# Battery-driven multirotor drone for crop spraying

**Who needs it**
- Spray contractors and growers with small, steep or wet fields that a tractor can't enter.
- They buy through farm-machinery dealers, who repair with hand tools and stock few spares.

**Payload and flight**
- Spray load: 16 kg of water-based liquid.
- Take-off mass: 48 kg at most.
- Hover with a full load: 9 minutes.

**Spraying**
- At least 8 L/min in total through standard 110-03 flat-fan tips (about 1.2 L/min each at 3 bar).
- Treated strip at least 4 m wide, flying 2 m above the crop.
- Nozzle tips at least 200 mm above the ground when parked.

**Field handling**
- One person refills and recharges it in 60 seconds, without tools. The farm's filling pump gives about 20 L/min.
- Nothing lifted in that turnaround weighs more than 20 kg.
- For transport it goes into a van bay 1,400 mm wide, with nothing taken off.

**Environment**
- IP54. Rain, dust, spray mist, crop chemicals and a daily rinse.
- 0 to 40 °C.

**Volume and cost**
- 1,000 aircraft a year.
- Making cost no more than €3,500, with one battery.

**The maker**
- Has machining, sheet-metal, welding, bonding and assembly cells. Regular suppliers provide castings, forgings, composites, mouldings, extrusions, springs, cable sets and circuit boards.

**Design reasoning**

## What 48 kg and nine minutes ask of the rotors

I budget 26.3 kg dry with the battery, so 42.3 kg at take-off. That budget is an estimate, and the pieces together may bring the dry mass to about 29.5 kg. I therefore size the hover at 45.5 kg: 446 N, or 112 N a rotor.

The structure is to take 200 N at each hub, just above a rotor's full thrust of 190 N. A full tank weighs about 17.5 kg, or 43 N on each of four seats. The guides that form the front pair are to take 180 N each, four times that. Hubs and guides must still be worked out at these loads.

## Choices that shape the aircraft

| Question | Chosen | Alternative | Why it loses |
|---|---|---|---|
| Number of rotors | Four, 914 mm | Six, 746 mm | Same disc area and ideal power, but two more motors, controllers and arms to pay for |
| Rotor size | 914 mm | 762 mm | Power rises by 914/762 to 7.6 kW; a pack worn to 80% then lasts 7.6 min |
| Refilling | Tank lifts out | Fixed tank and hose | 16 L at 20 L/min takes 48 s, which leaves 12 s for hose and battery |
| Arm tube | Aluminium, 40 x 1.5 | Carbon | Saves only about 90 g a tube and costs more |
| Front fold | Hinge leaning 22° | Upright hinge | The folded front motor's axis would lie 28 mm from the rear arm's axis; the motor's radius is 52 mm |

The motors stand 1,132 mm apart, which leaves 218 mm between neighbouring discs. The battery sits behind the centre and the tank ahead of it, so that each lifts straight out. The price is a nose-heavy start: with a full tank the front rotors carry about 118 N each and the rear ones 105 N.

## Torque, current and heat

- **Torque.** A front rotor needs an estimated 4.4 N m in a full hover. The motor is rated 4.8 N m, with 7 N m at peak. At 48 kg the front needs 4.4 x 48/45.5 = 4.6 N m, which leaves almost nothing in hand. The motors' heating in a full hover at 40 °C must be worked out and tested; if it is too much, larger motors are needed.
- **Thrust.** 4 x 190 = 760 N is 1.6 times the weight at 48 kg.
- **Energy.** Twelve 30 Ah cells at 3.7 V hold 1,332 Wh and weigh an estimated 7.7 kg, 2.0 kg more than 22 Ah cells. A full hover draws 6,320 W, or 142 A at 44.4 V. Late in the flight, at 42 V, that becomes 150 A, the full rating of the pack's module and plug; both need a higher rating.
- **Bearings.** A 6201 below and a 6001 above, 37 mm apart between centres, carry the shaft. A screw and washer under the shaft clamp the inner rings and pass the thrust to the bearings.
- **Cooling.** Eight vents in the motor base let air in and water out. Each controller is bonded under its pod's aluminium roof, which has fins beside the motor.

## Arms that fold and still carry thrust

The rear arm is worst loaded where its fixed inner tube leaves the frame, 661 mm from the rotor: 200 N x 0.661 m = 132 N m. A 40 x 1.5 mm tube has a section modulus of 1,683 mm³, so the stress is 79 MPa. That is about a third of the yield of 6061-T6. The sum leaves out the hinge's slotted root, the nylon socket and fatigue, which have to be worked out before release.

Each outer tube turns in a slotted root on an 8 mm shoulder screw. A threaded sleeve with a 1:10 cone closes the root on the tube. One turn advances it 2 mm and takes up the 0.2 mm of play; nine turns free the hinge. Disc springs hold an unlocked arm where it is put, with an estimated 4.5 N m of friction against 3.5 N m from a front arm's weight.

The front arms fold back under the rear ones, and their motors drop 173 mm. The blades turn inward along their arms.

Friction alone could let a folded arm swing on a rough road, so four adjustable webbing straps come in the box. One ties each front arm to the fixed tube of the rear arm above it. Another ties each rear arm to the front root, behind its pivot screw. They are drawn snug but not tight, so that no tube presses on a blade. A strap only pulls, so a rear arm could still swing inward on to the front blades. A split foam sleeve, also in the box, is therefore pushed over each rear tube where it passes them, and cushions it. Straps and sleeves come off before the arms open. Neither is in the model yet, and their sizes must still be fixed.

## Blades on pins

Each blade pulls up to an estimated 4 kN. Its 10 mm pin is held in the hub below and the clamp plate above, so it works in double shear. Across the cored eye the section is about 215 mm², which gives 19 MPa on average and an estimated 64 MPa at the hole's edge. The single screw only sets the friction.

## A tank that connects itself

The tank drops 300 mm into its bay. Ribs guide it, a funnel centres its outlet, and the spigot enters an O-ring. A fixed pin then lifts a sprung poppet by 6 mm, so there is no coupling to turn and the valve shuts when the tank leaves.

The tank's body alone would hold about 23 L, which makes 24.5 kg to lift. The filler neck therefore reaches 122 mm down into it. At about 15.9 L the liquid covers the neck's lower end and traps the air round it, so the tank takes only about 17.4 L to the brim.

Eight tips give about 9.5 L/min at 3 bar. Two pumps rated 5 L/min each feed them, one for each side of the aircraft. Under each rotor hangs one bar with a tip at either end, 264 mm apart.

## Frame, leads and water

Two pairs of nylon halves clamp the aluminium rails, legs and arms between them. Every M5 frame bolt stands in an aluminium sleeve 0.1 or 0.2 mm shorter than its stack, so metal takes the preload. Moulding gives the seats, ribs and bosses in one shot, which serves the cost aim better than drilled carbon plates on spacers.

The two 16 mm² battery leads run side by side in the right rail, so that their magnetic fields largely cancel near the compass. Each arm carries two 6 mm² leads and a signal lead inside, with two loose turns for folding. Hoses stay outside, and none enters the control bay. The bay has a moulded seal at its joint and a sponge gasket under its canopy; it drains through a breather plug, which lets water out but keeps dust back. Most of the other frame cells drain through 4 mm holes.

## Materials and processes at 1,000 aircraft

| Pieces | Material | Process and what it asks |
|---|---|---|
| Frame halves, pod bottoms, blades, latches, tees | PA6-GF30 | Injection moulded; draft and even walls |
| Pod tops, motor bases, bells | Aluminium A380 | Die-cast; stock left on the motor's turned seats |
| Rails, legs, arm tubes, spray tubes | Aluminium 6061-T6 | Sawn and drilled; arm tubes also milled; legs bent before ageing |
| Fold roots, lock sleeves, collars | Aluminium 6061-T6 | Turned; roots also milled |
| Hubs; clamp plates | Aluminium 6061-T6 | Milled; laser-cut |
| Shafts, spacers, blade pins | Stainless steel 303 | Turned |
| Tank | HDPE | Rotationally moulded, with spin-welded threaded necks |
| Cap, valve body, strainer; poppet, socket, funnel | PP; acetal | Injection moulded; large threads cut afterwards |
| Battery shell; strap | PC-ABS V0; TPU | Injection moulded |
| Canopy; lenses | ASA; PC | Injection moulded |
| Feet, bay seal; canopy gasket | EPDM; sponge | Moulded; die-cut |
| Hanger, controller plate | Aluminium 5052-H32 | Laser-cut; hanger bent |

Motor windings and magnets, controllers, bearings, cells, pumps, flow meters, nozzles and avionics are bought.

## Building and repairing it

1. Fit the breather plug, distribution board, pumps and meters to the front lower half.
2. Lay in the seal, rails, inner arms, front roots and leads; close the frame and add the legs.
3. Hang the tank coupling, then fit the battery plug, tail lamp, avionics and canopy.
4. Bond on the rear roots and add the antennas. Build the motors, draw the leads through the arms, and close the pods.
5. Add spray bars, hoses, hubs and blades; fit the latches, and drop in the battery and tank.

All four outer arm tubes are alike, so a dealer stocks one. A leg pulls out after its two frame bolts, their sleeves and the skid screw are removed.

## Check against the brief

| Target | Verdict |
|---|---|
| 16 kg of spray | Thrust allows it, with 760 N against 446 N, but the front motors' heat isn't shown to. The tank takes about 17.4 L to the brim, so the operator must stop at 16, when the liquid has just entered the neck |
| Take-off mass 48 kg | To be checked: 42.3 kg budgeted, 45.5 kg if the pieces run heavy, which leaves 48 - 45.5 = 2.5 kg |
| 9 min hover | To be tested: 1,332 Wh x 0.9 / 6,320 W = 11.4 min at 45.5 kg with a new pack, and 11.4 x 0.8 = 9.1 min with one worn to 80%. The pumps' 120 W costs only about 2 s, since they empty the tank in 1.7 min. Cells of 22 Ah would last only about 9 min when new and fall short when worn |
| 8 L/min | To be tested under pressure; tips and pump ratings allow about 9.5 |
| 4 m strip | To be tested; it depends on the downwash |
| Tips 200 mm up | Met: 349 mm with the arms open, and about 210 mm at the front tips when folded. The folded tips set the length of the legs: 100 mm less would leave them about 110 mm up |
| 60 s turnaround, no tools | To be tested, with a spare tank filled and a spare battery charged beforehand |
| Lift 20 kg | Met with water: about 17.5 kg at a 16 kg fill, and 17.4 + 1.5 = 18.9 kg to the brim. The empty tank and the densest spray mix must still be weighed |
| Van bay 1,400 mm | Met: about 1,215 mm over the rear nozzles, folded |
| IP54, chemicals, 0 to 40 °C | To be tested; the control bay has a breather plug in its drain, since an open hole would let dust in |
| €3,500 | Not costed, which must be done with suppliers' prices; four rotors, aluminium arms and moulded frames serve it |

These weak spots all stay open:
- Four rotors can't hold the aircraft level after one fails. The flight controller must be set to stop them all then, and always to keep the aircraft inside a fence. The fence's distance from people is still missing, also from the model that follows. It has to be worked out from the aircraft's speed and height and the time that the controller takes to notice the failure.
- The tank's outlet stands below its floor, so it can't stand upright on the ground. A spare needs a stand, which has yet to be designed and must also keep it upright while it is filled, since a leaning tank takes more.
- The hinge friction has little in hand and will need adjusting as it wears. It must be measured, and stiffer disc springs fitted if it falls short. It only has to hold an arm while someone folds it; on the road the straps keep it from opening, and the foam sleeves guard the front blades.
- Glass-filled blades need a fatigue test, wet and dry. If they crack, they must be made thicker at that place and tested again.

The fence's distance, the blade test, the costing, the open sums for hubs, guides, arms and motors, and the higher rating for the pack's module and plug hold up the release.

design.py (build123d, millimetres) builds the pieces and their assembly, and ends with product, the parts list, where each made piece names the folder of its shop programs. Its other words: bodies: what moves as one, the first standing still; joins: how the copies of a body hold; joints: a tree, each at 0 in the pose drawn; stops: copies that meet at the end of a range; followers: pushed along until they touch; springs: their two ends; cables: drawn only; order: each copy with the way it comes from, and how far; show: about six seconds of the product at work; yearly: how many are made in a year; spec: the ratings, loads, sizes and flows of such a product; drives: what moves each axis; tools: tool points with their payload; balances: it walks, flies, swims or balances. Part 1 of 4:

FILE: design.py
"""The nose points to +y."""

import math
from collections import namedtuple

from build123d import *


# Layout
DECK = 564                      # height of the arm axes and of the joint between the frame halves
MOTOR_XY = 566                  # 1,600 between opposite rotors
FRONT_HEADING, REAR_HEADING = 34, -56
ARM_LENGTH = 470                # fold pivot to rotor axis
FRONT_DIP = 22                  # the front arms fold down under the rear ones
FRONT_FOLD, REAR_FOLD = 100, 130
REAR_STOWED = 114               # for transport the rear arms lie just outside the folded front blades
DRAFT = 1
TUBE_D, TUBE_WALL = 40, 1.5

# Frame halves
FRAME_H, FRAME_WALL, RIB = 42, 3.5, 1.8
FRAME_X, BAY_X = 154, 122
TAIL_Y, NOSE_Y = -200, 425
BAY_Y = (-18, 192)
REAR_END, FRONT_START, FRONT_CORNER = 108, 148, 380
WING_H, WING_END, WING_HALF, WING_FRONT = 28, 191, 36, 110  # sockets of the rear arms; WING_END lies behind the pivot
WING_RIBS, WING_RIB_H = (194, 203, 212), 7  # across the socket's mouth, behind the pivot
WING_CLAMP, WING_PIN, ROOT_BOLTS = (206, 26), 252, (45, 82)  # two bolts beside the tube, one through its end; behind the pivots
# Every frame bolt stands in a sleeve that is 0.2 shorter than the stack: the nylon is squeezed by that much, and the metal takes the preload
BOLT_SEAT, BOLT_SLEEVE, BOLT_WASHER, SLEEVE_HOLE, BOLT_POCKET = 28.1, (7.95, 5.2, 56), (15, 5.3, 1.2), 8, 15.8
HANGER_SLEEVE = 70
CLAMP_GAP_FRAME = 0.15          # each half stops so far short of the joint, and so bears on the tubes
RAIL_X, RAIL_W, RAIL_H, RAIL_WALL = 138, 25, 50, 1.5
RAIL_Y, RAIL_BOLT_X, RAIL_HOLE = (-108, 237), 142, 8.5  # the bolts stand outboard and leave a lane of 11 for leads and plugs
REAR_RAIL_BOLTS, FRONT_RAIL_BOLTS = (-95, -40), (160, 226)
REAR_LEG_BOLTS, FRONT_LEG_BOLTS, LEG_HOLE = (-185, -143), (336, 368), 8.1
RAIL_PORT_Y, RAIL_LEAD_Y = 62, 204  # ways for leads
BEAM_BOLT, NOSE_BOLT = (60, -43), (48, 395)
CONTROL_WALL_X, NOSE_RIB = 76, 351  # the walls of the control bay
BAY_SEAL, BAY_SEAL_SET, SIDE_WAY, NOSE_WAY = 2.5, 2, (201, 241, 19), 8  # a way: from y, to y, depth
MAIN_WAYS, AERIAL_WAYS = ((211, -12), (211, -3)), ((212.5, 14), (217, 13))  # y and z of the leads in the seal's side plates
REAR_WAYS, FRONT_WAYS = ((214, 6.5), (207.5, 5), (208, 11)), ((234, -1), (234, -7), (234, 4))  # plus, minus, signal
MAIN_LEAD, MOTOR_LEAD, SIGNAL_LEAD, AERIAL_LEAD, SENSOR_LEAD, HOSE_D = 7, 4.5, 2.5, 2, 3, 8  # 16 and 6 mm2
# The cells between the ribs drain through holes in the floor, given for the middle and the right side
DRAIN_D = 4
REAR_DRAINS = [(0, -186), *[(x, BEAM_BOLT[1]) for x in (0, 36, 82, 108)], *[(RAIL_X, y) for y in (6, 39, 62)]]
FRONT_DRAINS = [(0, 360), *[(88, y) for y in (250, 275, 307, 336, 360)], *[(129, y) for y in (180, 246, 264, 307, 346, 356)]]
TAIL_SCREWS = [(x, z) for x in (-102, -57, 57, 102) for z in (30, -6)]
DECK_TOP, DECK_UNDER = DECK + FRAME_H, DECK - FRAME_H
PILOT = {2.9: 2.3, 3.5: 2.8, 4.2: 3.4}  # holes for tapping screws

# Landing gear
LEG_D, LEG_WALL, LEG_BEND = 25, 1.5, 55
SKID_X, FOOT_D, FOOT_LENGTH = 228, 50, 54
LEG_ENDS, LEG_KNEES, SKID_ENDS = (-130, 322), (-250, 436), (-348, 420)
FEET_Y = (-252, 322)
SKID_JOINT, DOWEL_D, DOWEL_Y, DOWEL_SCREW_Y = -228, 21.7, (-40, 55), 22  # the skid parts under its rear foot, so that each leg pulls out

# Nose equipment
CANOPY_Y, CANOPY_FLANGE, CANOPY_WALL, GASKET, GASKET_SET = (196, 378), 13, 2.5, 3, 2
CANOPY_COLLAR, GASKET_HOLE = 5.8, 6  # a collar round each screw lands on the frame and sets the gasket's squeeze
CANOPY_ROWS = [(0, 140, 209, 365, 14), (44, 138, 211, 352, 16), (76, 100, 219, 315, 14)]  # z, half width, from y, to y, corner
CANOPY_SCREWS = [(s * x, y) for s in (-1, 1) for x, y in ((147, 209), (147, 351), (50, 202), (50, 371))]
PLATE_SIZE, PLATE_Y, PLATE_T, PLATE_POST = (148, 130), 285, 2, 8
PLATE_SCREWS = [(x, y) for x in (-66, 66) for y in (-57, 57)]
BOARD_SIZE, BOARD_Y, BOARD_Z, BOARD_T = (104, 96), 275, -22, 1.6
BOARD_SCREWS = [(x, y) for x in (-46, 46) for y in (-42, 42)]
MAIN_TERMINALS = ((32, -31), (32, -13))  # plus and minus side by side, so that their fields cancel
MOTOR_PLUGS, PUMP_PLUG, AVIONICS_PLUG = ((20, 18), (36, 2)), (12, -40), (0, -22)  # rear and front arm; on the board, right side
TERMINAL_PINS, TERMINAL_HOLE = [(2.54 * i, 2.54 * j) for i in range(-2, 3) for j in range(-2, 3)], 1.5  # of a press-fit M6 bush
PUMP_X, PUMP_Y = 42, 262
PUMP_SCREWS = [(x, y) for x in (-31, 31) for y in (60, 110)]
METER_AT, METER_EARS, METER_OUTLETS = (100, 221), 22, (29, 7.5, -16)  # outside the control bay
SENSOR_Y, SENSOR_EARS, SENSOR_LEAD_X = 405, 28, 13
GROMMET_AT, BREATHER_AT = (22, 210), (0, 240)  # the control bay drains through its breather plug

# Battery
BATTERY_Y, CASE_SIZE, CASE_Z, CASE_WALL, CASE_DRAFT = -120, (233, 103), (385, 626), 3, 0.6
BATTERY_WINDOW, CASE_PANEL = (233, 103), 0.9  # the long walls are set back between their corners
LID_SIZE, LID_H, LID_WALL, LEDGE = (240, 110), 61, 3, (8, 3)
LID_SCREW_Y, LID_SCREW_Z, LID_LEAD_Z = 32, 11, 45
NOSE_SCREWS = [(x, z) for x in (-64, 64) for z in (27, 51)]
PLUG_Y, PLUG_SIZE, PLUG_EARS, PLUG_FLOAT = -186.5, (50, 14), 34, 1.5
PLUG_BLADES, PLUG_PIN = (-14, -9, -2, 9, 14), (21, 4, 24)  # guide pin: x, diameter, height
ANCHOR_X, ANCHOR_SCREWS, STRAP_W, STRAP_T, STRAP_RISE = 85, (-7, 7), 22, 5, 16
CELL, CELL_TAB = (106, 14, 200), 10
BUTTON_AT, BUTTON_D, CELL_PAD, MODULE_PAD_X = (70, 34), 12, (200, 7, 170), 60
LATCH_AT, LATCH_R, LATCH_FLAT, LATCH_PIN, LATCH_OPEN = (142, -120), 20, 12.5, 8, 90
DETENT_R, DETENT_BOSS, LATCH_LUG = 10.4, 7.4, 4  # the lugs stop on the boss of the ball plunger
PLUNGER, PLUNGER_BALL, PLUNGER_STROKE, DIMPLE = (4, 5), 3, 0.8, 0.5
PLUNGER_PRESS = 0.04            # a light press in a blind hole; the latch covers the plunger in every position
LATCH_Z = LEDGE[1] + 0.4        # the latch's underside over the frame
DETENT_Z = LATCH_Z + DIMPLE - PLUNGER_STROKE

# Tank, from its own floor: 17.4 litres to the brim, filled to 16
TANK_Y, TANK_SEAT, TANK_LIFT, TANK_WALL = 87, 394, 300, 2.4
TANK_LEAN, TANK_SWING_Z = 6, 240
TANK_LOW, TANK_WAIST, LEDGE_Z, HEAD_Z = (240, 200), (292, 206), (211, 226), (298, 448)
NECK_D, NECK_Z, CAP_Z, OUTLET_D, OUTLET_Z = 118, (450, 477), 453, 50, (-14, -36)  # both necks are threaded apart and spin-welded on
NECK_WALL, NECK_FLANGE, NECK_PITCH, RELIEF, NUT_MOUTH = 4.4, (6, 2.5), 3, 5, 4.5  # flange: width, thickness
NECK_SKIRT = 122                # the filler neck reaches so far into the tank; the air that it traps keeps 6 litres out
VALVE_FLOOR, SPIGOT_D, SPIGOT_END, POPPET_LIFT = -37.6, 22, -62, 6
HANGER_Z, HANGER_W, HANGER_T, SOCKET_SCREW_X = 350, 40, 3, 36
GUIDE_Y, GUIDE_SCREWS, GUIDE_RIBS = 128, (-10, 10), (-9, 9)  # a second pair of seats stands as far behind the tank's middle
BAY_RIB_X, BAY_PLAY = 70, 1.5   # ribs that guide the tank fore and aft
FUNNEL_THROAT, FUNNEL_RIM, FUNNEL_WALL = (28.4, 22.5), (45, 36), 2.4  # radius, and height over the hanger
TANK_LATCH_AT, TANK_CATCH = (58, 202), (44, 12, 8)  # a latch under the nose enters this recess in the tank's front wall
TANK_EYE_Z, TANK_TAB_Z, TANK_SEAM, TANK_SUMP = 205, 180, (1.6, 0.6), 6
CAP_RIBS = 36
VENT_BORE = 4                   # the cap's valve lets in as much air as both pumps draw

# Fold hinges, along the arm from the pivot
ROOT_D, ROOT_BORE, ROOT_END, ROOT_FLAT = 50, 40.2, 72, 24
CONE_X, CONE_D, CONE_TAPER = 56, 49.6, 0.1  # the root's nose and the sleeve's skirt, 1 in 10
REAR_ROOT_BACK, FRONT_ROOT_BACK, ROOT_WINDOW = -100, -95, 33
TUBE_TAIL, PIVOT_D, PIVOT_HOLE, PIVOT_SHOULDER, INNER_ARM_END = 12, 8, 8.05, 50, -50
LEAD_NOTCH = (42, 18)           # in the tube's folding side, so that the leads take the inside of the bend
SPACER_ENDS, SPACER_WAIST, SPACER_PRESS = (15, 16), 11, 0.04  # the pivot spacer bushes the tube and rubs on the root's cheeks
DISC_SPRINGS = (16, 8.2, 3.8)   # set to 2 kN, which gives about 4.5 N m of friction against the 3.5 of a front arm's weight
ROOT_PIN = (-77, 5, 8)          # clocks a rear root on its inner arm: x, diameter, length
FOOT_SCREWS, FOOT_SEAT, ANTENNA_X, ANTENNA_Z, AERIAL_HOLE = (-66, -88), 28.5, -38, 48, 5.5
SLEEVE_D, SLEEVE_LENGTH, SLEEVE_SKIRT = 55, 39, 24  # 8 of travel are left when the cones meet; 2 of them close the root on the tube
SLEEVE_TURNS = (9, 15)          # to free the hinge, and to leave the thread
LOCK_D, LOCK_PITCH, COLLAR_X = 46, 2, (74.5, 108)
HOLDER_X, INNER_HOLDER_X, HOLDER_W, HOLDER_WALL, HOLDER_TURN = (178, 315), -142, 8, 1.2, 45  # the rear hoses run toward the folding side

# Motor pod, from the arm's axis under the rotor
POD_X, POD_HALF, POD_CEILING, POD_TOP, POD_DEPTH, POD_FLANGE = (-93, 44), 33, 30, 34, 36, 4.5
POD_SCREWS = [(x, y) for x in (-87, -57, 22) for y in (-27.5, 27.5)]
MOTOR_SCREWS = [(x, y) for x in (-15, 15) for y in (-40, 40)]
TUBE_END, PEG_X, STEM_X, PHASE_X, PHASE_HOLE, SPOUT_X = -45, -68, -22, -36, 17, -80
TROUGH_WALL, GUTTER_Y = 2.4, (4, 9)  # a gutter beside the peg leads through both saddles to the spout
PHASE_LIP = 1.2                 # the flange of the motor's grommet plugs the hole in the pod
LAMP_D, LAMP_BOARD_D, LAMP_X = 34, 32, 37.2
BEZEL_D, BEZEL_T, BEZEL_SCREW = 44, 3, (24, 5.5)  # a screw on each side: y, z

# Motor and rotor
MOTOR_D, STATOR_D, STATOR_Z, TOWER_D, TOWER_TOP, BASE_RIM = 104, 96, (58, 82), 34, 86, 54
BEARING, LOW_BEARING, BEARING_Z, SHAFT_FLANGE = (12, 28, 8), (12, 32, 10), (37, 75), (20, 3)  # 6001 over 6201
BASE_VENTS, BASE_VENT = 8, (47, 17, 12)  # air enters and water leaves here: from this radius, width, height
BELL_Z, BELL_VENTS = (85, 98), 12
HUB_SCREWS = [(x, y) for x in (-11, 11) for y in (-11, 11)]
PIVOT_X, HUB_SIZE, HUB_BASE, HUB_BLOCK, HUB_FLOOR = 35, (102, 36), 7, 36, 4
BLADE_EYE, BLADE_ROOT, BLADE_WASHER, BUSH_D, CLAMP_T, CLAMP_GAP = 32, 12, 1, 10, 4, 0.2
BLADE_POCKET, BLADE_WEB = (9.4, 12.4, 41), 4.2  # the root is cored from both sides, along the pull: between two radii, and out to this x
BLADE_RIBS = (4, 2.6)           # from the middle, and their thickness
BUSH_FLANGE, BUSH_PRESS, BUSH_TAP = (13, 1.5), 0.04, (5, 10, 13)  # thread, its depth, the drill's depth
BLADE_Z = BELL_Z[1] + HUB_BASE + BLADE_WASHER + BLADE_ROOT / 2
CLAMP_Z = BLADE_Z + BLADE_ROOT / 2 + BLADE_WASHER
# A rotor lifts 112 N at 3,200 rpm and 4.1 N m (hover with a full tank; 118 N and 4.4 N m in front), and 190 N at 4,200 rpm and 7 N m
# A blade pulls 2.3 kN in that hover and 4 kN at most: 11 and 19 MPa across its eye, 37 and 64 MPa at the hole's edge
BLADE_ROWS = [  # from the pivot: x, leading edge, trailing edge, pitch, thickness, half land at each edge
    (22, 16.8, -16.8, 0, 11.2, 5.1, 5.1), (42, 19, -24.5, 7, 6.4, 2.5, 2), (70, 23, -41, 12, 5.6, 1.1, 0.7),
    (105, 27, -52, 13, 5.2, 0.9, 0.55), (160, 26, -49, 11, 4.6, 0.8, 0.5), (240, 22, -40, 8, 4, 0.7, 0.5),
    (320, 17, -30, 6.5, 3.3, 0.6, 0.5), (385, 12, -22, 5.5, 2.7, 0.6, 0.5), (422, 3, -15, 4.5, 2.1, 0.6, 0.5)]

# Spray bars
BAR_Z, STEM_D, STEM_WALL, BAR_D, NOZZLE_X = -171, 18, 3, 14, 132
STEM_Z, BAR_ENDS, STEM_SCREW_Z = (-160, -35), (16, 118), -46
SPIGOT, BLEED_SEAL = (6.5, 10.5), 1.2  # for the delivery and the suction hose; the seal as squeezed
INLET_THREAD, INLET_BOSS, ELBOW = (10, 1, 8), (16, 17), (11, 22)  # a push-in elbow behind the stem: its offset and height

Arm = namedtuple("Arm", "name side end heading roll rotor spin")
ARMS = [Arm("rear left", -1, -1, 180 - REAR_HEADING, 180, 6, 1), Arm("rear right", 1, -1, REAR_HEADING, 0, -9, -1),
        Arm("front left", -1, 1, 180 - FRONT_HEADING, -FRONT_DIP, 96, -1), Arm("front right", 1, 1, FRONT_HEADING, 180 + FRONT_DIP, 42, 1)]
REAR_ARMS, FRONT_ARMS, SIDES = ARMS[:2], ARMS[2:], (-1, 1)
CUT = Mode.SUBTRACT


def sin(degrees):
    return math.sin(math.radians(degrees))


def cos(degrees):
    return math.cos(math.radians(degrees))


def tan(degrees):
    return math.tan(math.radians(degrees))


def pod_place(arm):
    """On the arm's axis under the rotor, x outward."""
    return Pos(arm.side * MOTOR_XY, arm.end * MOTOR_XY, DECK) * Rot(0, 0, arm.heading)


def pivot_place(arm):
    return pod_place(arm) * Pos(-ARM_LENGTH, 0, 0)


def root_place(arm):
    """At the pivot, z along the hinge and y on the side that the arm folds to."""
    return pivot_place(arm) * Rot(arm.roll, 0, 0)


def bolt_place(arm):
    """At the pivot, z upward along the hinge."""
    return pivot_place(arm) * Rot((arm.roll + 90) % 180 - 90, 0, 0)


def holder_place(arm, x):
    return pivot_place(arm) * Pos(x, 0, 0) * Rot(HOLDER_TURN * arm.side * (arm in REAR_ARMS), 0, 0)


def rotor_place(arm):
    return Pos(pod_place(arm).position) * Rot(0, 0, arm.rotor)


def bar_place(arm):
    """On the spray bar's axis, y toward the middle of the aircraft."""
    return Pos((pod_place(arm) * Pos(STEM_X, 0, BAR_Z)).position) * Rot(0, 0, 90 + 90 * arm.end)


def in_plan(arm, behind, across=0):
    """The point so far behind an arm's pivot, and across to its left."""
    p = (pivot_place(arm) * Pos(-behind, across, 0)).position
    return (p.X, p.Y)


def both_sides(points):
    return [(s * x, y) for s in SIDES for x, y in points]


def symmetric(half):
    return [*half, *[(-x, y) for x, y in reversed(half)]]


def oblong(x0, x1, y0, y1):
    return [(x0, y0), (x1, y0), (x1, y1), (x0, y1)]


def centred(w, d, x=0, y=0):
    return oblong(x - w / 2, x + w / 2, y - d / 2, y + d / 2)


def hexagon(flats, x=0, y=0):
    return [(x + flats / 2 / cos(30) * cos(a), y + flats / 2 / cos(30) * sin(a)) for a in range(0, 360, 60)]


def outboard(rows):
    return [(RAIL_BOLT_X, y) for y in rows]


def on_leg(rows):
    return [(RAIL_X, y) for y in rows]


REAR_POCKETS = both_sides([*on_leg(REAR_LEG_BOLTS), *outboard(REAR_RAIL_BOLTS), BEAM_BOLT])
HANGER_BOLTS = both_sides(outboard([TANK_Y]))
WING_POINTS = both_sides([*[in_plan(ARMS[1], WING_CLAMP[0], s * WING_CLAMP[1]) for s in SIDES], in_plan(ARMS[1], WING_PIN)])
FRONT_POCKETS = both_sides([*outboard(FRONT_RAIL_BOLTS), *on_leg(FRONT_LEG_BOLTS), *[in_plan(ARMS[3], s) for s in ROOT_BOLTS], NOSE_BOLT])


# Plain features

def drafted(outline, z0, z1, draft=DRAFT, r=0, inset=0):
    """A prism over the outline at z0, which narrows toward z1."""
    with BuildPart() as p:
        with BuildSketch() as s:
            Polygon(*outline, align=None)
            if inset:
                offset(amount=-inset, kind=Kind.INTERSECTION)
            if r:
                fillet(s.vertices(), r)
        extrude(amount=abs(z1 - z0), dir=(0, 0, 1), taper=draft)
        if z1 < z0:
            mirror(about=Plane.XY, mode=Mode.REPLACE)
    return Pos(0, 0, z0) * p.part


def turned(*profile):
    """The profile (radius, z) revolved about z."""
    with BuildPart() as p:
        with BuildSketch(Plane.XZ):
            Polygon(*profile, align=None)
        revolve(axis=Axis.Z)
    return p.part


def post(d, z0, z1, draft=0, at=(0, 0)):
    """A round post or hole of diameter d at z0, which narrows toward z1."""
    return Pos(*at, 0) * turned((0, z0), (d / 2, z0), (d / 2 - abs(z1 - z0) * tan(draft), z1), (0, z1))


def ring(outside, inside, z0, z1):
    return turned((inside / 2, z0), (outside / 2, z0), (outside / 2, z1), (inside / 2, z1))


def slab(outline, z0, z1, r=0):
    return drafted(outline, z0, z1, 0, r)


def along_x(shape):
    """Lays a shape that was built along z down along x."""
    return Rot(0, 90, 0) * shape


def along_y(shape):
    return Rot(-90, 0, 0) * shape


def swept_y(section, y0, y1):
    """The section (x, z) from y0 to y1."""
    return Rot(90, 0, 0) * slab(section, -y1, -y0)


def swept_x(section, x0, x1):
    """The section (y, z) from x0 to x1."""
    return Plane.YZ.location * slab(section, x0, x1)


def rib(a, b, edge, root, thick=RIB, draft=0.6):
    """A rib from a to b in plan, thinnest at the height of its free edge."""
    grown = thick / 2 + abs(root - edge) * tan(draft)
    web = swept_x([(-thick / 2, edge), (thick / 2, edge), (grown, root), (-grown, root)], 0, math.dist(a, b))
    return Pos(*a, 0) * Rot(0, 0, math.degrees(math.atan2(b[1] - a[1], b[0] - a[0]))) * web


def notch(lo, hi, depth, flare=3):
    """The section of a way that is open to the joint at z = 0."""
    return [(lo - 2 * tan(flare), -2), (hi + 2 * tan(flare), -2), (hi - depth * tan(flare), depth), (lo + depth * tan(flare), depth)]


def mirrored(shapes):
    return [*shapes, *[s.mirror(Plane.YZ) for s in shapes]]


# Frame

REAR_OUTLINE = symmetric([(FRAME_X, TAIL_Y), (FRAME_X, REAR_END), (BAY_X, REAR_END), (BAY_X, BAY_Y[0])])
FRONT_OUTLINE = symmetric([(BAY_X, BAY_Y[1]), (BAY_X, FRONT_START), (FRAME_X, FRONT_START), (FRAME_X, FRONT_CORNER), (118, FRONT_CORNER), (70, NOSE_Y)])
CEILING = FRAME_H - FRAME_WALL


def wing_outline(x):
    """The right rear arm's socket in plan, from the line x outward."""
    tip = in_plan(ARMS[1], WING_END, WING_HALF)
    return [(x, tip[1] - (tip[0] - x) * tan(90 + REAR_HEADING)), tip, (x, WING_FRONT)]


def battery_window(grow=0):
    widening = FRAME_H * tan(DRAFT)
    return drafted(centred(*BATTERY_WINDOW, 0, BATTERY_Y), FRAME_H + 1, -1, r=9 + grow, inset=-grow - widening)


def rail_seat(y0, y1):
    return swept_y(notch(RAIL_X - RAIL_W / 2 - 1.2, RAIL_X + RAIL_W / 2 + 1.2, RAIL_H / 2, 2.5), y0, y1)


def leg_seat(y0, y1):
    return Pos(RAIL_X, 0, 0) * along_y(post(LEG_D + 0.04, y0, y1))


def rear_seats():
    """Where rails, legs and inner arms lie between the halves, and the way of the tail lamp's lead."""
    arm = Pos(0, 0, -DECK) * pivot_place(ARMS[1]) * along_x(post(TUBE_D, -WING_END + 60, -WING_END - 125))
    arm &= slab(oblong(RAIL_X + 4, 400, -200, 200), -30, 30)
    return [*mirrored([rail_seat(RAIL_Y[0] - 0.5, REAR_END + 15), leg_seat(TAIL_Y - 15, LEG_ENDS[0] + 0.5), arm]), along_y(post(8, TAIL_Y - 15, TAIL_Y + 6))]


def front_seats():
    root = Pos(0, 0, -DECK) * pivot_place(ARMS[3]) * along_x(post(ROOT_D, FRONT_ROOT_BACK - 0.5, 30))
    return mirrored([rail_seat(FRONT_START - 15, RAIL_Y[1] + 0.5), leg_seat(LEG_ENDS[1] - 0.5, FRONT_CORNER + 15), root])


def bolt_bosses(points):
    r = BOLT_POCKET / 2 + 2
    return [Pos(x, y, 0) * turned((0, -1), (6.3, -1), (6.7, RAIL_H / 2 - 0.1), (r, RAIL_H / 2 - 0.1), (r + 0.3, FRAME_H), (0, FRAME_H)) for x, y in points]


def bolt_holes(points):
    """They narrow to the sleeve's size at the washer's seat."""
    return [post(SLEEVE_HOLE + 2 * (BOLT_SEAT + 1) * tan(0.55), -1, BOLT_SEAT + 1, 0.55, p) for p in points]


def bolt_pockets(points):
    return [post(BOLT_POCKET, FRAME_H + 1, BOLT_SEAT, DRAFT, p) for p in points]


def clamp_relief(bolt):
    """Taken off a half's open side; only the bosses of this bolt, which has no tube, meet."""
    return slab(centred(600, 1000), -2, CLAMP_GAP_FRAME) - [post(14, -3, 1, 0, p) for p in both_sides([bolt])]


def bay_ribs(wall, way):
    """On the bay's wall at y = wall; they stand out toward way and lead the tank in."""
    face = TANK_Y - way * (TANK_LOW[1] / 2 + BAY_PLAY)
    side = swept_x([(wall - 2 * way, 0), (face, 0), (face - 0.4 * way, 24), (wall - 2 * way, FRAME_H + 2)], -FRAME_X, FRAME_X)
    return [rib((x, wall - 3 * way), (x, face + way), FRAME_H - 1, 0, 2.2) & side for x in (-BAY_RIB_X, BAY_RIB_X)]


def latch_mount(place):
    """What a latch needs on a deck: its pin and the plunger's boss, and the holes in them."""
    return ([place * post(LATCH_PIN - 0.1, 0, LATCH_Z + 5, 0.5), place * post(DETENT_BOSS, 0, DETENT_Z, 0, (0, DETENT_R))],
            [place * post(PILOT[3.5], -2, 10), place * post(PLUNGER[0] - PLUNGER_PRESS, DETENT_Z - PLUNGER[1], DETENT_Z, 0, (0, DETENT_R))])


def guide_slope(x):
    """Height of the seated tank's ledge over the rail, x from the rail's middle."""
    start, end = TANK_LOW[0] / 2 - 2, TANK_WAIST[0] / 2
    return TANK_SEAT - DECK - RAIL_H / 2 + LEDGE_Z[0] + (RAIL_X + x - start) * (LEDGE_Z[1] - LEDGE_Z[0]) / (end - start)


def over_ledge():
    """The room that the seated tank takes over the right rail's top."""
    return swept_y([(-20, guide_slope(-20)), (20, guide_slope(20)), (20, 60), (-20, 60)], -30, 30)


def tank_seat():
    """Two sloping ribs and a web on the rear frame's deck, like those of the tank guide."""
    deck = FRAME_H - RAIL_H / 2
    with BuildPart() as p:
        add([drafted(oblong(-12, 12, y - 1.5, y + 1.5), deck, 40) for y in GUIDE_RIBS])
        add(drafted(oblong(8.5, 11.5, *GUIDE_RIBS), deck, 40))
        add(over_ledge(), mode=CUT)
    return Pos(RAIL_X, 2 * TANK_Y - GUIDE_Y, RAIL_H / 2) * p.part


BATTERY_LATCHES = [Pos(s * LATCH_AT[0], LATCH_AT[1], FRAME_H) * Rot(0, 0, 90 - 90 * s) for s in SIDES]  # in the top half; -x points to what is held
TANK_LATCH = Pos(-TANK_LATCH_AT[0], TANK_LATCH_AT[1], FRAME_H) * Rot(0, 0, 90)  # in the bottom half


def screw_bosses(points, d, edge):
    return [post(2.4 * d + 0.4, FRAME_H - 1, edge, DRAFT, p) for p in points]


def pilots(points, d, z0, z1):
    return [post(PILOT[d], z0, z1, 0, p) for p in points]


def drains(points):
    return [post(DRAIN_D, FRAME_H + 1, CEILING - 1, DRAFT, p) for p in sorted(set(both_sides(points)))]


def tail_holes(top):
    """Drilled into the tail wall: x and z in the half's own frame."""
    return [(x, abs(z)) for x, z in TAIL_SCREWS if (z > 0) == top]


def rear_frame(top, drilled=True):
    """Half of the frame round the battery, open side down; the bottom half is turned over."""
    inner, outer = BATTERY_WINDOW[0] / 2 + 2, FRAME_X - 2
    ribs = [rib((inner, y), (outer, y), -1, FRAME_H) for y in (*REAR_RAIL_BOLTS, -10, 22, 55, TANK_Y)]
    ribs += [rib((x, BATTERY_Y + 50), (x, BAY_Y[0]), -1, FRAME_H) for x in (20, BEAM_BOLT[0], 95)]
    ribs += [rib((RAIL_X, y), (outer, y), -1, FRAME_H) for y in REAR_LEG_BOLTS]
    pads = [drafted(centred(7, 12, x, TAIL_Y), FRAME_H, max(z - 6, -1), 0.5) for x, z in tail_holes(top)]
    wing_ribs = [rib(in_plan(ARMS[1], s, -45), in_plan(ARMS[1], s, 40), -1, WING_H, 2.2) for s in (WING_CLAMP[0], 221, 236, WING_PIN)]
    cap_ribs = [rib(in_plan(ARMS[1], s, -17.5), in_plan(ARMS[1], s, 17.5), WING_H + WING_RIB_H, WING_H, 2.6, DRAFT) for s in WING_RIBS]
    ears = [(x, PLUG_Y) for x in (-PLUG_EARS, PLUG_EARS)]
    with BuildPart() as wing_room:
        add(drafted(wing_outline(FRAME_X - 12), 0, WING_H - FRAME_WALL, r=1, inset=FRAME_WALL))
        add([*wing_ribs, *[post(14, WING_H, -1, DRAFT, p) for p in WING_POINTS[3:]]], mode=CUT)
    with BuildPart() as room:
        add(drafted(REAR_OUTLINE, 0, CEILING, r=2, inset=FRAME_WALL))
        add([battery_window(FRAME_WALL), *mirrored(ribs), *pads], mode=CUT)
        add(bolt_bosses(REAR_POCKETS + HANGER_BOLTS), mode=CUT)
        if top:
            add(screw_bosses(ears, 2.9, 32), mode=CUT)
    with BuildPart() as p:
        add(drafted(REAR_OUTLINE, 0, FRAME_H, r=4))
        add(mirrored([drafted(wing_outline(FRAME_X - 12), 0, BOLT_SEAT, r=4), *cap_ribs]))
        add(bay_ribs(BAY_Y[0], 1))
        add([battery_window(), room.part, *mirrored([wing_room.part])], mode=CUT)
        add([*rear_seats(), clamp_relief(BEAM_BOLT)], mode=CUT)
        add(bolt_pockets(REAR_POCKETS + HANGER_BOLTS), mode=CUT)
        add(bolt_holes(REAR_POCKETS + HANGER_BOLTS + WING_POINTS), mode=CUT)
        if top:
            add(mirrored([tank_seat()]))
            for posts, holes in map(latch_mount, BATTERY_LATCHES):
                add(posts)
                add(holes, mode=CUT)
            add(drafted(centred(*[v + 2 * PLUG_FLOAT for v in PLUG_SIZE], 0, PLUG_Y), FRAME_H + 1, CEILING - 1, r=2), mode=CUT)
            add(pilots(ears, 2.9, 30, FRAME_H), mode=CUT)
        else:
            add(drains(REAR_DRAINS), mode=CUT)
        if drilled:
            add([Pos(x, TAIL_Y, z) * along_y(post(PILOT[2.9], -1, 9)) for x, z in tail_holes(top)], mode=CUT)
    return p.part


def make_rear_frame_top(drilled=True):
    return rear_frame(True, drilled)


def make_rear_frame_bottom(drilled=True):
    return rear_frame(False, drilled)


PLATE_POINTS = [(x, PLATE_Y + y) for x, y in PLATE_SCREWS]
BOARD_POINTS = [(x, BOARD_Y + y) for x, y in BOARD_SCREWS]
PUMP_POINTS = [(s * PUMP_X + x, PUMP_Y + y) for s in SIDES for x, y in PUMP_SCREWS]
METER_POINTS = both_sides([(METER_AT[0], METER_AT[1] + y) for y in (-METER_EARS, METER_EARS)])
CANOPY_BOSS_Z = 32
SENSOR_POINTS = both_sides([(SENSOR_EARS, SENSOR_Y)])
BAY_LOOP = oblong(-CONTROL_WALL_X, CONTROL_WALL_X, BAY_Y[1] + FRAME_WALL - 1, NOSE_RIB)  # along the control bay's walls
SENSOR_WAY_Z = NOSE_WAY - SENSOR_LEAD / 2


def bay_band(outside, inside, z0, z1, draft=0):
    """A band along the control bay's walls, so far outside and inside their middle."""
    return drafted(BAY_LOOP, z0, z1, draft, 0, -outside) - drafted(BAY_LOOP, z0, z1, -draft, 0, inside)


def side_way():
    return swept_x(notch(*SIDE_WAY), CONTROL_WALL_X - 3, CONTROL_WALL_X + 3)


def nose_way(depth):
    return swept_y(notch(SENSOR_LEAD_X - SENSOR_LEAD / 2 - 0.4, SENSOR_LEAD_X + SENSOR_LEAD / 2 + 0.4, depth), NOSE_RIB - 1.5, NOSE_RIB + 1.5)


def seal_seat():
    return bay_band(1.5, 2.5, -1, BAY_SEAL_SET / 2)


def front_frame(top):
    """Half of the frame round the control bay, open side down; the bottom half is turned over."""
    wall, outer = CONTROL_WALL_X, FRAME_X - 2
    ribs = [rib((x, BAY_Y[1] + 2), (x, y), -1, FRAME_H) for x, y in ((wall, NOSE_RIB), (BAY_X + 1.4, FRONT_CORNER))]
    ribs += [rib((x, y), (outer, y), -1, FRAME_H) for x, y in ((wall, 293), (wall, LEG_ENDS[1] - 1.7), (-1, NOSE_RIB))]
    ribs += [rib((BAY_X + 1.4, y), (outer, y), -1, FRAME_H) for y in (*FRONT_RAIL_BOLTS, RAIL_Y[1] - 3)]
    ribs += [rib((wall, y), (outer, y), -1, FRAME_H) for _, y in [in_plan(ARMS[3], ROOT_BOLTS[1])]]
    ribs += [rib((NOSE_BOLT[0], NOSE_RIB), (NOSE_BOLT[0], NOSE_Y), -1, FRAME_H)]
    ways = [side_way(), swept_x(notch(197, 223, 20), BAY_X - 3, BAY_X + 5), *[nose_way(NOSE_WAY)] * top]
    with BuildPart() as room:
        add(drafted(FRONT_OUTLINE, 0, CEILING, r=2, inset=FRAME_WALL))
        add([*mirrored(ribs), *bolt_bosses(FRONT_POCKETS), *screw_bosses(SENSOR_POINTS, 2.9, 32)], mode=CUT)
        if top:
            add(screw_bosses(CANOPY_SCREWS, 2.9, CANOPY_BOSS_Z), mode=CUT)
        else:
            add([*screw_bosses(BOARD_POINTS, 2.9, -BOARD_Z), *screw_bosses(PUMP_POINTS, 4.2, 30), *screw_bosses(METER_POINTS, 2.9, 32)], mode=CUT)
    with BuildPart() as p:
        add(drafted(FRONT_OUTLINE, 0, FRAME_H, r=4))
        add(bay_ribs(BAY_Y[1], -1))
        add(room.part, mode=CUT)
        add([*front_seats(), *mirrored(ways), seal_seat(), clamp_relief(NOSE_BOLT)], mode=CUT)
        add(bolt_pockets(FRONT_POCKETS), mode=CUT)
        add(bolt_holes(FRONT_POCKETS), mode=CUT)
        add([*pilots(SENSOR_POINTS, 2.9, 30, FRAME_H), post(7, 30, FRAME_H, 0, (SENSOR_LEAD_X, SENSOR_Y))], mode=CUT)
        if top:
            add([post(7.4, FRAME_H, FRAME_H + PLATE_POST, DRAFT, q) for q in PLATE_POINTS])
            add([*pilots(PLATE_POINTS, 2.9, FRAME_H - 1, FRAME_H + PLATE_POST), *pilots(CANOPY_SCREWS, 2.9, CANOPY_BOSS_Z, FRAME_H)], mode=CUT)
            add(drafted(centred(BOARD_SIZE[0] + 8, BOARD_SIZE[1] + 8, 0, BOARD_Y), FRAME_H + 1, CEILING - 1, r=8), mode=CUT)  # the board lifts out here
        else:
            add([*pilots(BOARD_POINTS, 2.9, 20, 33), *pilots(PUMP_POINTS, 4.2, 28, FRAME_H), *pilots(METER_POINTS, 2.9, 30, FRAME_H)], mode=CUT)
            add([post(12, FRAME_H + 1, CEILING - 1, DRAFT, q) for q in (*both_sides([GROMMET_AT]), BREATHER_AT)], mode=CUT)
            add([post(4, FRAME_H + 1, 35, DRAFT, q) for q in BOARD_POINTS], mode=CUT)  # cores out the board's bosses
            add(drains(FRONT_DRAINS), mode=CUT)
            posts, holes = latch_mount(TANK_LATCH)
            add(posts)
            add(holes, mode=CUT)
    return p.part


def make_front_frame_top():
    return front_frame(True)


def make_front_frame_bottom():
    return front_frame(False)


def seal_holes(side):
    """y, z and diameter of each lead in a side plate; on the left, two signal leads take the places of the battery's."""
    arm = (MOTOR_LEAD, MOTOR_LEAD, SIGNAL_LEAD)
    sizes = (*[MAIN_LEAD if side > 0 else SIGNAL_LEAD] * 2, AERIAL_LEAD, AERIAL_LEAD, *arm, *arm)
    return [(y, z, d) for (y, z), d in zip((*MAIN_WAYS, *AERIAL_WAYS, *REAR_WAYS, *FRONT_WAYS), sizes)]


def seal_pins(side, length=4):
    return [Pos(side * CONTROL_WALL_X, y, z) * along_x(post(d, -4 * side, length * side)) for y, z, d in seal_holes(side)]


def make_bay_seal():
    """Lies between the walls of the control bay. Its plates fill the side ways and are slit to each hole, so that the leads go in with their plugs on"""
    (y0, y1, depth), wall = SIDE_WAY, CONTROL_WALL_X
    with BuildPart() as half:
        add([bay_band(1.2, 2, 0, BAY_SEAL / 2), bay_band(-1.5, 3.5, 0, 3)])
        add(mirrored([side_way() & rib((wall, y0 - 1), (wall, y1 + 1), depth + 0.1, 0, 3.6, DRAFT)]))
    with BuildPart() as p:
        add([half.part, half.part.mirror(Plane.XY)])
        add(mirrored([nose_way(NOSE_WAY - SENSOR_LEAD) & slab(centred(60, 2.4, 0, NOSE_RIB), 0, NOSE_WAY)]))
        add([*seal_pins(-1), *seal_pins(1)], mode=CUT)
    return p.part


RAIL_BOLTS = (*REAR_RAIL_BOLTS, TANK_Y, *FRONT_RAIL_BOLTS)
RAIL_PORTS = [(RAIL_PORT_Y, 1, 32), (RAIL_LEAD_Y, -1, 32)]  # y, wall, diameter


def make_rail():
    """The right rail; turned over it is the left one."""
    with BuildPart() as p:
        with BuildSketch(Plane.XZ.offset(-RAIL_Y[1])):
            Rectangle(RAIL_W, RAIL_H)
            Rectangle(RAIL_W - 2 * RAIL_WALL, RAIL_H - 2 * RAIL_WALL, mode=CUT)
        extrude(amount=RAIL_Y[1] - RAIL_Y[0])
        with Locations(*[(RAIL_BOLT_X - RAIL_X, y) for y in RAIL_BOLTS]):
            Hole(RAIL_HOLE / 2)
        with Locations(*[(0, GUIDE_Y + 1.5 * y) for y in GUIDE_SCREWS]):
            Hole(PILOT[2.9] / 2)
        add([Pos(0, y, 0) * along_x(post(d, 0, wall * RAIL_W)) for y, wall, d in RAIL_PORTS], mode=CUT)
    return p.part


LEG_SPLAY = math.degrees(math.atan2(SKID_X - RAIL_X, DECK - FOOT_D / 2))
LEG_DROP = math.hypot(SKID_X - RAIL_X, DECK - FOOT_D / 2)
LEG_CORNERS = [[(end, 0), (knee, 0), (heel, -LEG_DROP), (SKID_JOINT, -LEG_DROP)] for end, knee, heel in zip(LEG_ENDS, LEG_KNEES, SKID_ENDS)]
LEG_BOLTS = (REAR_LEG_BOLTS, FRONT_LEG_BOLTS)


def leg(side, front):
    """In the plane x = 0; a front leg includes the skid. Its bolt holes stand upright when it is splayed."""
    with BuildPart() as p:
        with BuildLine(Plane.YZ):
            FilletPolyline(*LEG_CORNERS[front], radius=LEG_BEND)
        with BuildSketch(Plane.XZ.offset(-LEG_ENDS[front])):
            Circle(LEG_D / 2)
            Circle(LEG_D / 2 - LEG_WALL, mode=CUT)
        sweep()
        add([Pos(0, y, 0) * Rot(0, side * LEG_SPLAY, 0) * post(LEG_HOLE, -LEG_D, LEG_D) for y in LEG_BOLTS[front]], mode=CUT)
        if front:
            add(Pos(0, SKID_JOINT + DOWEL_SCREW_Y, -LEG_DROP) * post(3.8, 0, LEG_D), mode=CUT)
    return p.part


def make_left_rear_leg():
    return leg(-1, False)


def make_right_rear_leg():
    return leg(1, False)


def make_left_front_leg():
    return leg(-1, True)


def make_right_front_leg():
    return leg(1, True)


DOWEL_BORE, DOWEL_LEAD = 16, 0.8


def make_skid_dowel():
    """From the skid's joint, z forward: bonded in the rear leg and screwed in the front one."""
    r, (low, high) = DOWEL_D / 2, DOWEL_Y
    with BuildPart() as p:
        add(turned((DOWEL_BORE / 2, low), (r, low), (r, high - DOWEL_LEAD), (r - DOWEL_LEAD, high), (DOWEL_BORE / 2, high)))
        add(Pos(0, 0, DOWEL_SCREW_Y) * along_y(post(PILOT[3.5], 0, -r)), mode=CUT)
    return p.part


def make_foot():
    r, bore, end = FOOT_D / 2, LEG_D / 2 - 0.2, FOOT_LENGTH / 2
    with BuildPart() as p:
        with BuildSketch():
            Polygon((-end, bore), (end, bore), (end, r - 6), (end - 7, r), (4, r), (2, r - 2), (-2, r - 2), (-4, r), (7 - end, r), (-end, r - 6), align=None)
        revolve(axis=Axis.X)
    return p.part


def dome(wall=0, below=0):
    """The canopy's hump; with a wall, the room in it."""
    with BuildPart() as p:
        for (z, half, y0, y1, r), drop in zip(CANOPY_ROWS, (below, 0.45 * wall, wall)):
            roof = 0.45 if drop == wall and z else 1
            with BuildSketch(Plane.XY.offset(z - drop)):
                with Locations((0, (y0 + y1) / 2)):
                    RectangleRounded(2 * (half - wall * roof), y1 - y0 - 2 * wall * (1 + roof) / 2, r - wall)
        loft(ruled=True)
    return p.part


CANOPY_OUTLINE = oblong(1 - FRAME_X, FRAME_X - 1, *CANOPY_Y)


def make_canopy():
    with BuildPart() as p:
        add(drafted(CANOPY_OUTLINE, 0, 3, 2, r=8))
        add(dome())
        add(dome(CANOPY_WALL, 0.01), mode=CUT)
        add([post(CANOPY_COLLAR, 0, -GASKET_SET, DRAFT, q) for q in CANOPY_SCREWS])
        with Locations(*CANOPY_SCREWS):
            Hole(1.7)
    return p.part


def make_canopy_gasket():
    """Soft closed-cell EPDM sponge, ASTM D1056 2A1."""
    with BuildPart() as p:
        add(slab(CANOPY_OUTLINE, 0, GASKET, 8))
        add(drafted(CANOPY_OUTLINE, 0, GASKET, 0, 10, CANOPY_FLANGE), mode=CUT)
        with Locations(*CANOPY_SCREWS):
            Hole(GASKET_HOLE / 2)
    return p.part


PLATE_WINDOW = (84, 22, -42)  # width, depth, y


def make_controller_plate():
    with BuildPart() as p:
        with BuildSketch():
            RectangleRounded(*PLATE_SIZE, 6)
            with Locations((0, PLATE_WINDOW[2])):
                RectangleRounded(*PLATE_WINDOW[:2], 6, mode=CUT)
            with Locations(*PLATE_SCREWS):
                Circle(1.7, mode=CUT)
        extrude(amount=PLATE_T)
    return p.part


def make_distribution_board():
    with BuildPart() as p:
        with BuildSketch():
            RectangleRounded(*BOARD_SIZE, 4)
            with Locations(*BOARD_SCREWS):
                Circle(1.6, mode=CUT)
            with Locations(*MAIN_TERMINALS), Locations(*TERMINAL_PINS):
                Circle(TERMINAL_HOLE / 2, mode=CUT)
        extrude(amount=BOARD_T)
    return p.part


TAIL_BOX, TAIL_BOX_H, TAIL_LAMP_Y, TAIL_LENS = oblong(-50, 50, -41, 43), 14, 27, (96, 29, 10)
TAIL_BOARD, TAIL_BOARD_SCREWS, TAIL_BOARD_Z = (86, 20), [(-38, 0), (38, 0)], 17


def make_tail_cover():
    """Plate and lamp box on the tail beam; z points aft and y up."""
    posts = [(x, TAIL_LAMP_Y + y) for x, y in TAIL_BOARD_SCREWS]
    with BuildPart() as p:
        add(drafted(oblong(-114, 114, -38, 39), 0, 3, 2, r=5))
        add(drafted(TAIL_BOX, 0, TAIL_BOX_H, 2, r=5))
        add(drafted(TAIL_BOX, 0, TAIL_BOX_H - 2.5, 2, r=2.5, inset=2.5), mode=CUT)
        add(drafted(oblong(-36, 36, -22, 2), TAIL_BOX_H, TAIL_BOX_H - 0.6, 10, r=3), mode=CUT)
        add([post(6.5, TAIL_BOX_H - 1, z, DRAFT, q) for q in posts for z in (TAIL_BOARD_Z, 8.5)])
        add(pilots(posts, 2.9, 0, TAIL_BOARD_Z), mode=CUT)
        with Locations(*TAIL_SCREWS):
            Hole(1.7)
        with Locations((0, TAIL_LAMP_Y)):
            Hole(6)
    return p.part


def make_tail_lens():
    w, d, h = TAIL_LENS
    with BuildPart() as p:
        add(drafted(centred(w, d), 0, h, 3, r=4))
        fillet(p.edges().group_by(Axis.Z)[-1], 2)
        add(drafted(centred(w, d), 0, h - 2, 3, r=2, inset=2), mode=CUT)
    return p.part


def make_tail_board():
    with BuildPart() as p:
        with BuildSketch():
            RectangleRounded(*TAIL_BOARD, 2)
            with Locations(*TAIL_BOARD_SCREWS):
                Circle(1.6, mode=CUT)
        extrude(amount=BOARD_T)
    return p.part


# Battery

CASE_FLOOR, INSERT_HOLE = CASE_Z[0] + CASE_WALL, 4  # for M3 heat-set inserts


def make_battery_case(drilled=True):
    """About the pack's upright axis, at its height in the aircraft."""
    w, d = CASE_SIZE[0] / 2, CASE_SIZE[1] / 2
    half = [(w - 24, CASE_PANEL - d), (w - 22, -d), (w, -d), (w, d), (w - 22, d), (w - 24, d - CASE_PANEL)]
    with BuildPart() as p:
        with BuildSketch(Plane(origin=(0, 0, CASE_Z[1]), z_dir=(0, 0, -1))) as s:
            Polygon(*symmetric(half), align=None)
            fillet([v for v in s.vertices() if abs(v.X) > w - 1], 9)
        extrude(amount=CASE_Z[1] - CASE_Z[0], taper=CASE_DRAFT)
        add(drafted(centred(*CASE_SIZE), CASE_Z[1], CASE_FLOOR, CASE_DRAFT, r=6, inset=CASE_WALL), mode=CUT)
        with Locations(*[(x, y, CASE_Z[0]) for x in (-w + 15, w - 15) for y in (-d + 15, d - 15)]):
            add(turned((8, 0), (11, 0), (10.7, -4), (8.3, -4)))
        if drilled:
            add([Pos(0, y, DECK_TOP + LID_SCREW_Z) * along_x(post(INSERT_HOLE, -w - 1, w + 1)) for y in (-LID_SCREW_Y, LID_SCREW_Y)], mode=CUT)
    return p.part


ANCHOR_POINTS = [(s * ANCHOR_X + x, 0) for s in SIDES for x in ANCHOR_SCREWS]
GRIP_RECESS, LID_SLOT = (84, 70, 6), (110, 30, 5, 16)  # slot: x, z, width, height


def lid_body(wall=0):
    with BuildPart() as p:
        add(drafted(centred(*LID_SIZE), 0, LID_H - wall, r=12 - wall, inset=wall))
        chamfer(p.edges().group_by(Axis.Z)[-1], 3 - 0.6 * wall)
        add(drafted(centred(*GRIP_RECESS[:2]), LID_H + 1 - wall, LID_H - GRIP_RECESS[2] - wall, 30, r=8 + wall, inset=-0.6 * wall), mode=CUT)
    return p.part


def lid_slots(reach=10):
    """One in each rear corner."""
    x, z, wide, high = LID_SLOT
    return [Pos(s * x, 2 - LID_SIZE[1] / 2, z) * along_y(drafted(centred(wide, high), 0, -reach, -2, r=1.5)) for s in SIDES]


def make_battery_lid(drilled=True):
    w, d = LID_SIZE[0] / 2, LID_SIZE[1] / 2
    seat = CASE_Z[1] - DECK_TOP
    with BuildPart() as room:
        add(lid_body(LID_WALL))
        add([drafted(centred(6.4, 13.6, x, y), LID_H, seat, 0.5) for x in (-64, 64) for y in (-d, d)], mode=CUT)
        add([post(7.4, LID_H, LID_H - 10, DRAFT, q) for q in ANCHOR_POINTS], mode=CUT)
    with BuildPart() as p:
        add(lid_body())
        add(drafted(centred(2 * (w + LEDGE[0]), 36), 0, LEDGE[1], 2, r=4))
        add([room.part, *lid_slots()], mode=CUT)
        add([*pilots(ANCHOR_POINTS, 2.9, LID_H - 8, LID_H), post(BUTTON_D + 0.2, LID_H - 5, LID_H, 0, BUTTON_AT)], mode=CUT)
        if drilled:
            add([Pos(0, y, LID_SCREW_Z) * along_x(post(3.4, -w - 1, w + 1)) for y in (-LID_SCREW_Y, LID_SCREW_Y)], mode=CUT)
            add([Pos(x, -d, z) * along_y(post(PILOT[2.9], -1, 9)) for x, z in NOSE_SCREWS], mode=CUT)
            add([Pos(x, -d, LID_LEAD_Z) * along_y(post(14, -1, 9)) for x in (-12, 12)], mode=CUT)
    return p.part


HOUSING_FLOOR, HOUSING_TOP, HOUSING_DEPTH = 18, 57, 30
HOUSING_TONGUE, HOUSING_SLOT = (49, 4, 27.8), (34, 3.5)  # the tongue shields the socket: width, lower edge, inner face; the slot lies in the top bevel


def housing_box(wall=0):
    with BuildPart() as p:
        add(drafted(oblong(-50, 50, HOUSING_FLOOR, HOUSING_TOP), 0, HOUSING_DEPTH - wall, r=0, inset=wall))
        chamfer(p.edges().group_by(Axis.Z)[-1].sort_by(Axis.Y)[-1], 9 - 0.6 * wall)
    return p.part


def plug_notch():
    return drafted(centred(PLUG_SIZE[0] + 3, 12, 0, HOUSING_FLOOR), -2, BATTERY_Y - LID_SIZE[1] / 2 - PLUG_Y + PLUG_SIZE[1] / 2 + 0.2, 3)


def tongue_room():
    half = HOUSING_TONGUE[0] / 2 + 1.8
    return drafted(oblong(-half, half, -2, HOUSING_FLOOR + 2), 0, HOUSING_TONGUE[2], 3)

def make_plug_housing():
    """Screwed to the lid's rear wall; z points aft and y up from the lid's rim."""
    lean = [(y, -y * tan(DRAFT)) for y in (0, LID_H)]
    with BuildPart() as p:
        add(swept_x([*lean, (LID_H, 0.01), (0, 0.01)], -80, 80))
        add(slab(oblong(-73, 73, 9, HOUSING_TOP + 1), -3, 0, 4), mode=Mode.INTERSECT)
        add([drafted(oblong(-73, 73, 9, HOUSING_TOP + 1), 0, 2, 0, r=4), housing_box()])
        add([housing_box(2.5), slab(oblong(-47.5, 47.5, HOUSING_FLOOR + 2.5, HOUSING_TOP - 2.5), -3, 0), plug_notch()], mode=CUT)
        add([slab(oblong(-30, 30, 0, HOUSING_FLOOR), -3, 2), tongue_room()], mode=CUT)
        add(drafted(oblong(-HOUSING_TONGUE[0] / 2, HOUSING_TONGUE[0] / 2, HOUSING_TONGUE[1], HOUSING_TOP - 10), HOUSING_TONGUE[2], HOUSING_DEPTH + 0.6, 3, r=1))
        add(drafted(centred(*HOUSING_SLOT, 0, HOUSING_TOP - 5), HOUSING_DEPTH, HOUSING_DEPTH - 10, 2, r=1) - housing_box(1), mode=CUT)
        with Locations(*NOSE_SCREWS):
            Hole(1.7)
    return p.part


STRAP_FLAT = 71  # the arch spans between the anchors


def strap_line(z):
    """The strap's long section at z over its underside."""
    end = ANCHOR_X + 12
    with BuildLine(Plane.XZ) as line:
        Line((-end, z), (-STRAP_FLAT, z))
        Spline(*[(x * STRAP_FLAT, z + k * STRAP_RISE) for x, k in ((-1, 0), (-0.6, 0.55), (0, 1), (0.6, 0.55), (1, 0))], tangents=((1, 0), (1, 0)))
        Line((STRAP_FLAT, z), (end, z))
    return line.line


def strap_band(z0, z1, half):
    low, high = strap_line(z0), strap_line(z1)
    with BuildPart() as p:
        ends = [Edge.make_line(a, b) for a, b in zip(*[w.vertices().sort_by(Axis.X)[::3] for w in (low, high)])]
        extrude(Face(Wire([*low.edges(), *high.edges(), *ends])), amount=half, both=True)
    return p.part


def make_strap():
    with BuildPart() as p:
        add(strap_band(0, STRAP_T, STRAP_W / 2))
        with Locations(*ANCHOR_POINTS):
            Hole(1.7)
    return p.part


def anchor_channel():
    return swept_x(notch(-STRAP_W / 2 - 0.6, STRAP_W / 2 + 0.6, STRAP_T - 0.5), -25, 12.6)


def make_strap_anchor():
    with BuildPart() as p:
        add(drafted(oblong(-14, 15.5, -14.5, 14.5), 0, 6.5, 3, r=3))
        chamfer(p.edges().group_by(Axis.Z)[-1], 1)
        add(anchor_channel(), mode=CUT)
        with Locations(*[(x, 0) for x in ANCHOR_SCREWS]):
            Hole(1.7)
    return p.part


def make_battery_latch():
    """A turn button, drawn shut: its round side covers a ledge and its flat lets it go. Lugs end its quarter turn, and a ball clicks into a dimple at each end."""
    lug = 2 * math.degrees(math.asin((DETENT_BOSS + LATCH_LUG) / 4 / DETENT_R))
    with BuildPart() as p:
        with BuildSketch():
            Circle(LATCH_R)
            with PolarLocations(LATCH_R + LATCH_FLAT, 1, 180 - LATCH_OPEN):
                Rectangle(2 * LATCH_R, 2 * LATCH_R, mode=CUT)
        extrude(amount=4.3, taper=2)
        add(drafted(oblong(13, 16.5, -8, 8), 4.3, 15, r=1.2))
        add(turned((0, 0), (6.5, 0), (6.4, -LATCH_Z), (0, -LATCH_Z)))
        add([post(LATCH_LUG, 0, 0.4 - LATCH_Z, 0, (DETENT_R * cos(a), DETENT_R * sin(a))) for a in (90 + lug, 90 - LATCH_OPEN - lug)])
        with Locations(*[(DETENT_R * cos(a), DETENT_R * sin(a), DIMPLE - PLUNGER_BALL / 2 - 0.1) for a in (90, 90 - LATCH_OPEN)]):
            Sphere(PLUNGER_BALL / 2 + 0.1, mode=CUT)
        Hole(LATCH_PIN / 2 + 0.1)
    return p.part


# Tank and its coupling

def tank_head(w):
    half = [(148 - w, HEAD_Z[0] + w), (139 - w, 414 - 0.6 * w), (62 - 0.2 * w, HEAD_Z[1] - w)]
    with BuildPart() as head:
        with BuildSketch(Plane.XZ.offset(-105 + w)) as s:
            Polygon(*symmetric(half), align=None)
            for row, radius in enumerate((32, 60, 110)):
                fillet([v for v in s.vertices() if math.dist((abs(v.X), v.Y), half[row]) < 0.1], radius - w)
        extrude(amount=250 - 2 * w)
        fillet([e for f in head.faces().filter_by(Axis.Y) for e in f.edges()], 26 - w)
    return head.part


def tank_catch(w):
    """The recess for the latch, whose floor lies 1.5 under the disc."""
    wide, high, deep = TANK_CATCH
    with BuildPart() as p:
        add(drafted(centred(wide, high), 1, -deep - w, 4, 4 + w, -w))
        fillet(p.edges().group_by(Axis.Z)[0], 1 + w)
    return Pos(TANK_LATCH_AT[0], TANK_LOW[1] / 2, DECK_UNDER - LATCH_Z - 4.3 - 1.5 + high / 2 - TANK_SEAT) * along_y(p.part)


def tank_body(w=0):
    """The tank's skin; with a wall w, the room inside it."""
    (low_w, low_d), (waist_w, waist_d) = TANK_LOW, TANK_WAIST
    with BuildPart() as waist:
        for z, width, depth, flare, r in ((LEDGE_Z[0] + 0.6 * w, low_w - 4, low_d - 4, 0, 36), (LEDGE_Z[1] - 1.5 + 0.7 * w, waist_w - 5.6, waist_d - 1, 0, 30),
                                          (LEDGE_Z[1] + 4 + 0.3 * w, waist_w, waist_d, 0, 30), (HEAD_Z[0] - 5 + 0.4 * w, waist_w, waist_d, 0, 30),
                                          (310 + 0.4 * w, waist_w, waist_d, 17, 30), (345, waist_w - 24, waist_d - 10, 17, 30)):
            with BuildSketch(Plane.XY.offset(z)):
                with Locations((0, -flare / 2)):
                    RectangleRounded(width - 2 * w, depth + flare - 2 * w, r - w)
        loft(ruled=True)
    with BuildPart() as channel:
        for z, depth in ((-20, 14), (222, 14), (246, -6)):
            with BuildSketch(Plane.XY.offset(z + 0.4 * w)):
                y = -low_d / 2 + depth + w
                Polygon((-24 - 0.4 * w, y), (-54 - 0.4 * w, y - 30), (54 + 0.4 * w, y - 30), (24 + 0.4 * w, y), align=None)
        loft(ruled=True)
    with BuildPart() as p:
        add(drafted(centred(low_w, low_d), w, LEDGE_Z[1], 0, 38 - w, w))
        fillet(p.edges().group_by(Axis.Z)[0], 26 - w)
        add([waist.part, tank_head(w)])
        add(drafted(oblong(-48, 48, 15 - low_d / 2, 0), 8, w - TANK_SUMP, 30, 20 - w, w / cos(30)))  # the sump runs aft to the channel
        add([channel.part, tank_catch(w)], mode=CUT)
        floor = Pos(0, 14 - low_d / 2 + w, 0)
        add(floor * Pos(0, 0, TANK_EYE_Z) * along_y(post(30 - 0.6 * w, 1, -3, 55)))
        add(floor * Pos(0, 0, TANK_EYE_Z) * along_y(post(15 + 0.6 * w, -4, -1.2, 55)), mode=CUT)
        add(floor * Pos(0, 0, TANK_TAB_Z) * along_y(drafted(centred(28, 13), 1, -2, 55, 5.6 - 0.3 * w, 0.3 * w)))
        if not w:
            add(tank_head(-TANK_SEAM[1]) & slab(centred(TANK_SEAM[0], 40, 0, -140), HEAD_Z[0] + 6, HEAD_Z[1] - 6))
        r = OUTLET_D / 2 + NECK_FLANGE[0] + 1 - 0.4 * w
        add(turned((0, 10 + w), (r + 24, 10 + w), (r, OUTLET_Z[0] + w), (0, OUTLET_Z[0] + w)))
        r = NECK_D / 2 + NECK_FLANGE[0] + 1 - 0.4 * w
        add(turned((0, 434 - w), (r + 16, 434 - w), (r, NECK_Z[0] - w), (0, NECK_Z[0] - w)))
    return p.part


NECK_PILOT = 4  # the tank's holes are so much smaller than the threads
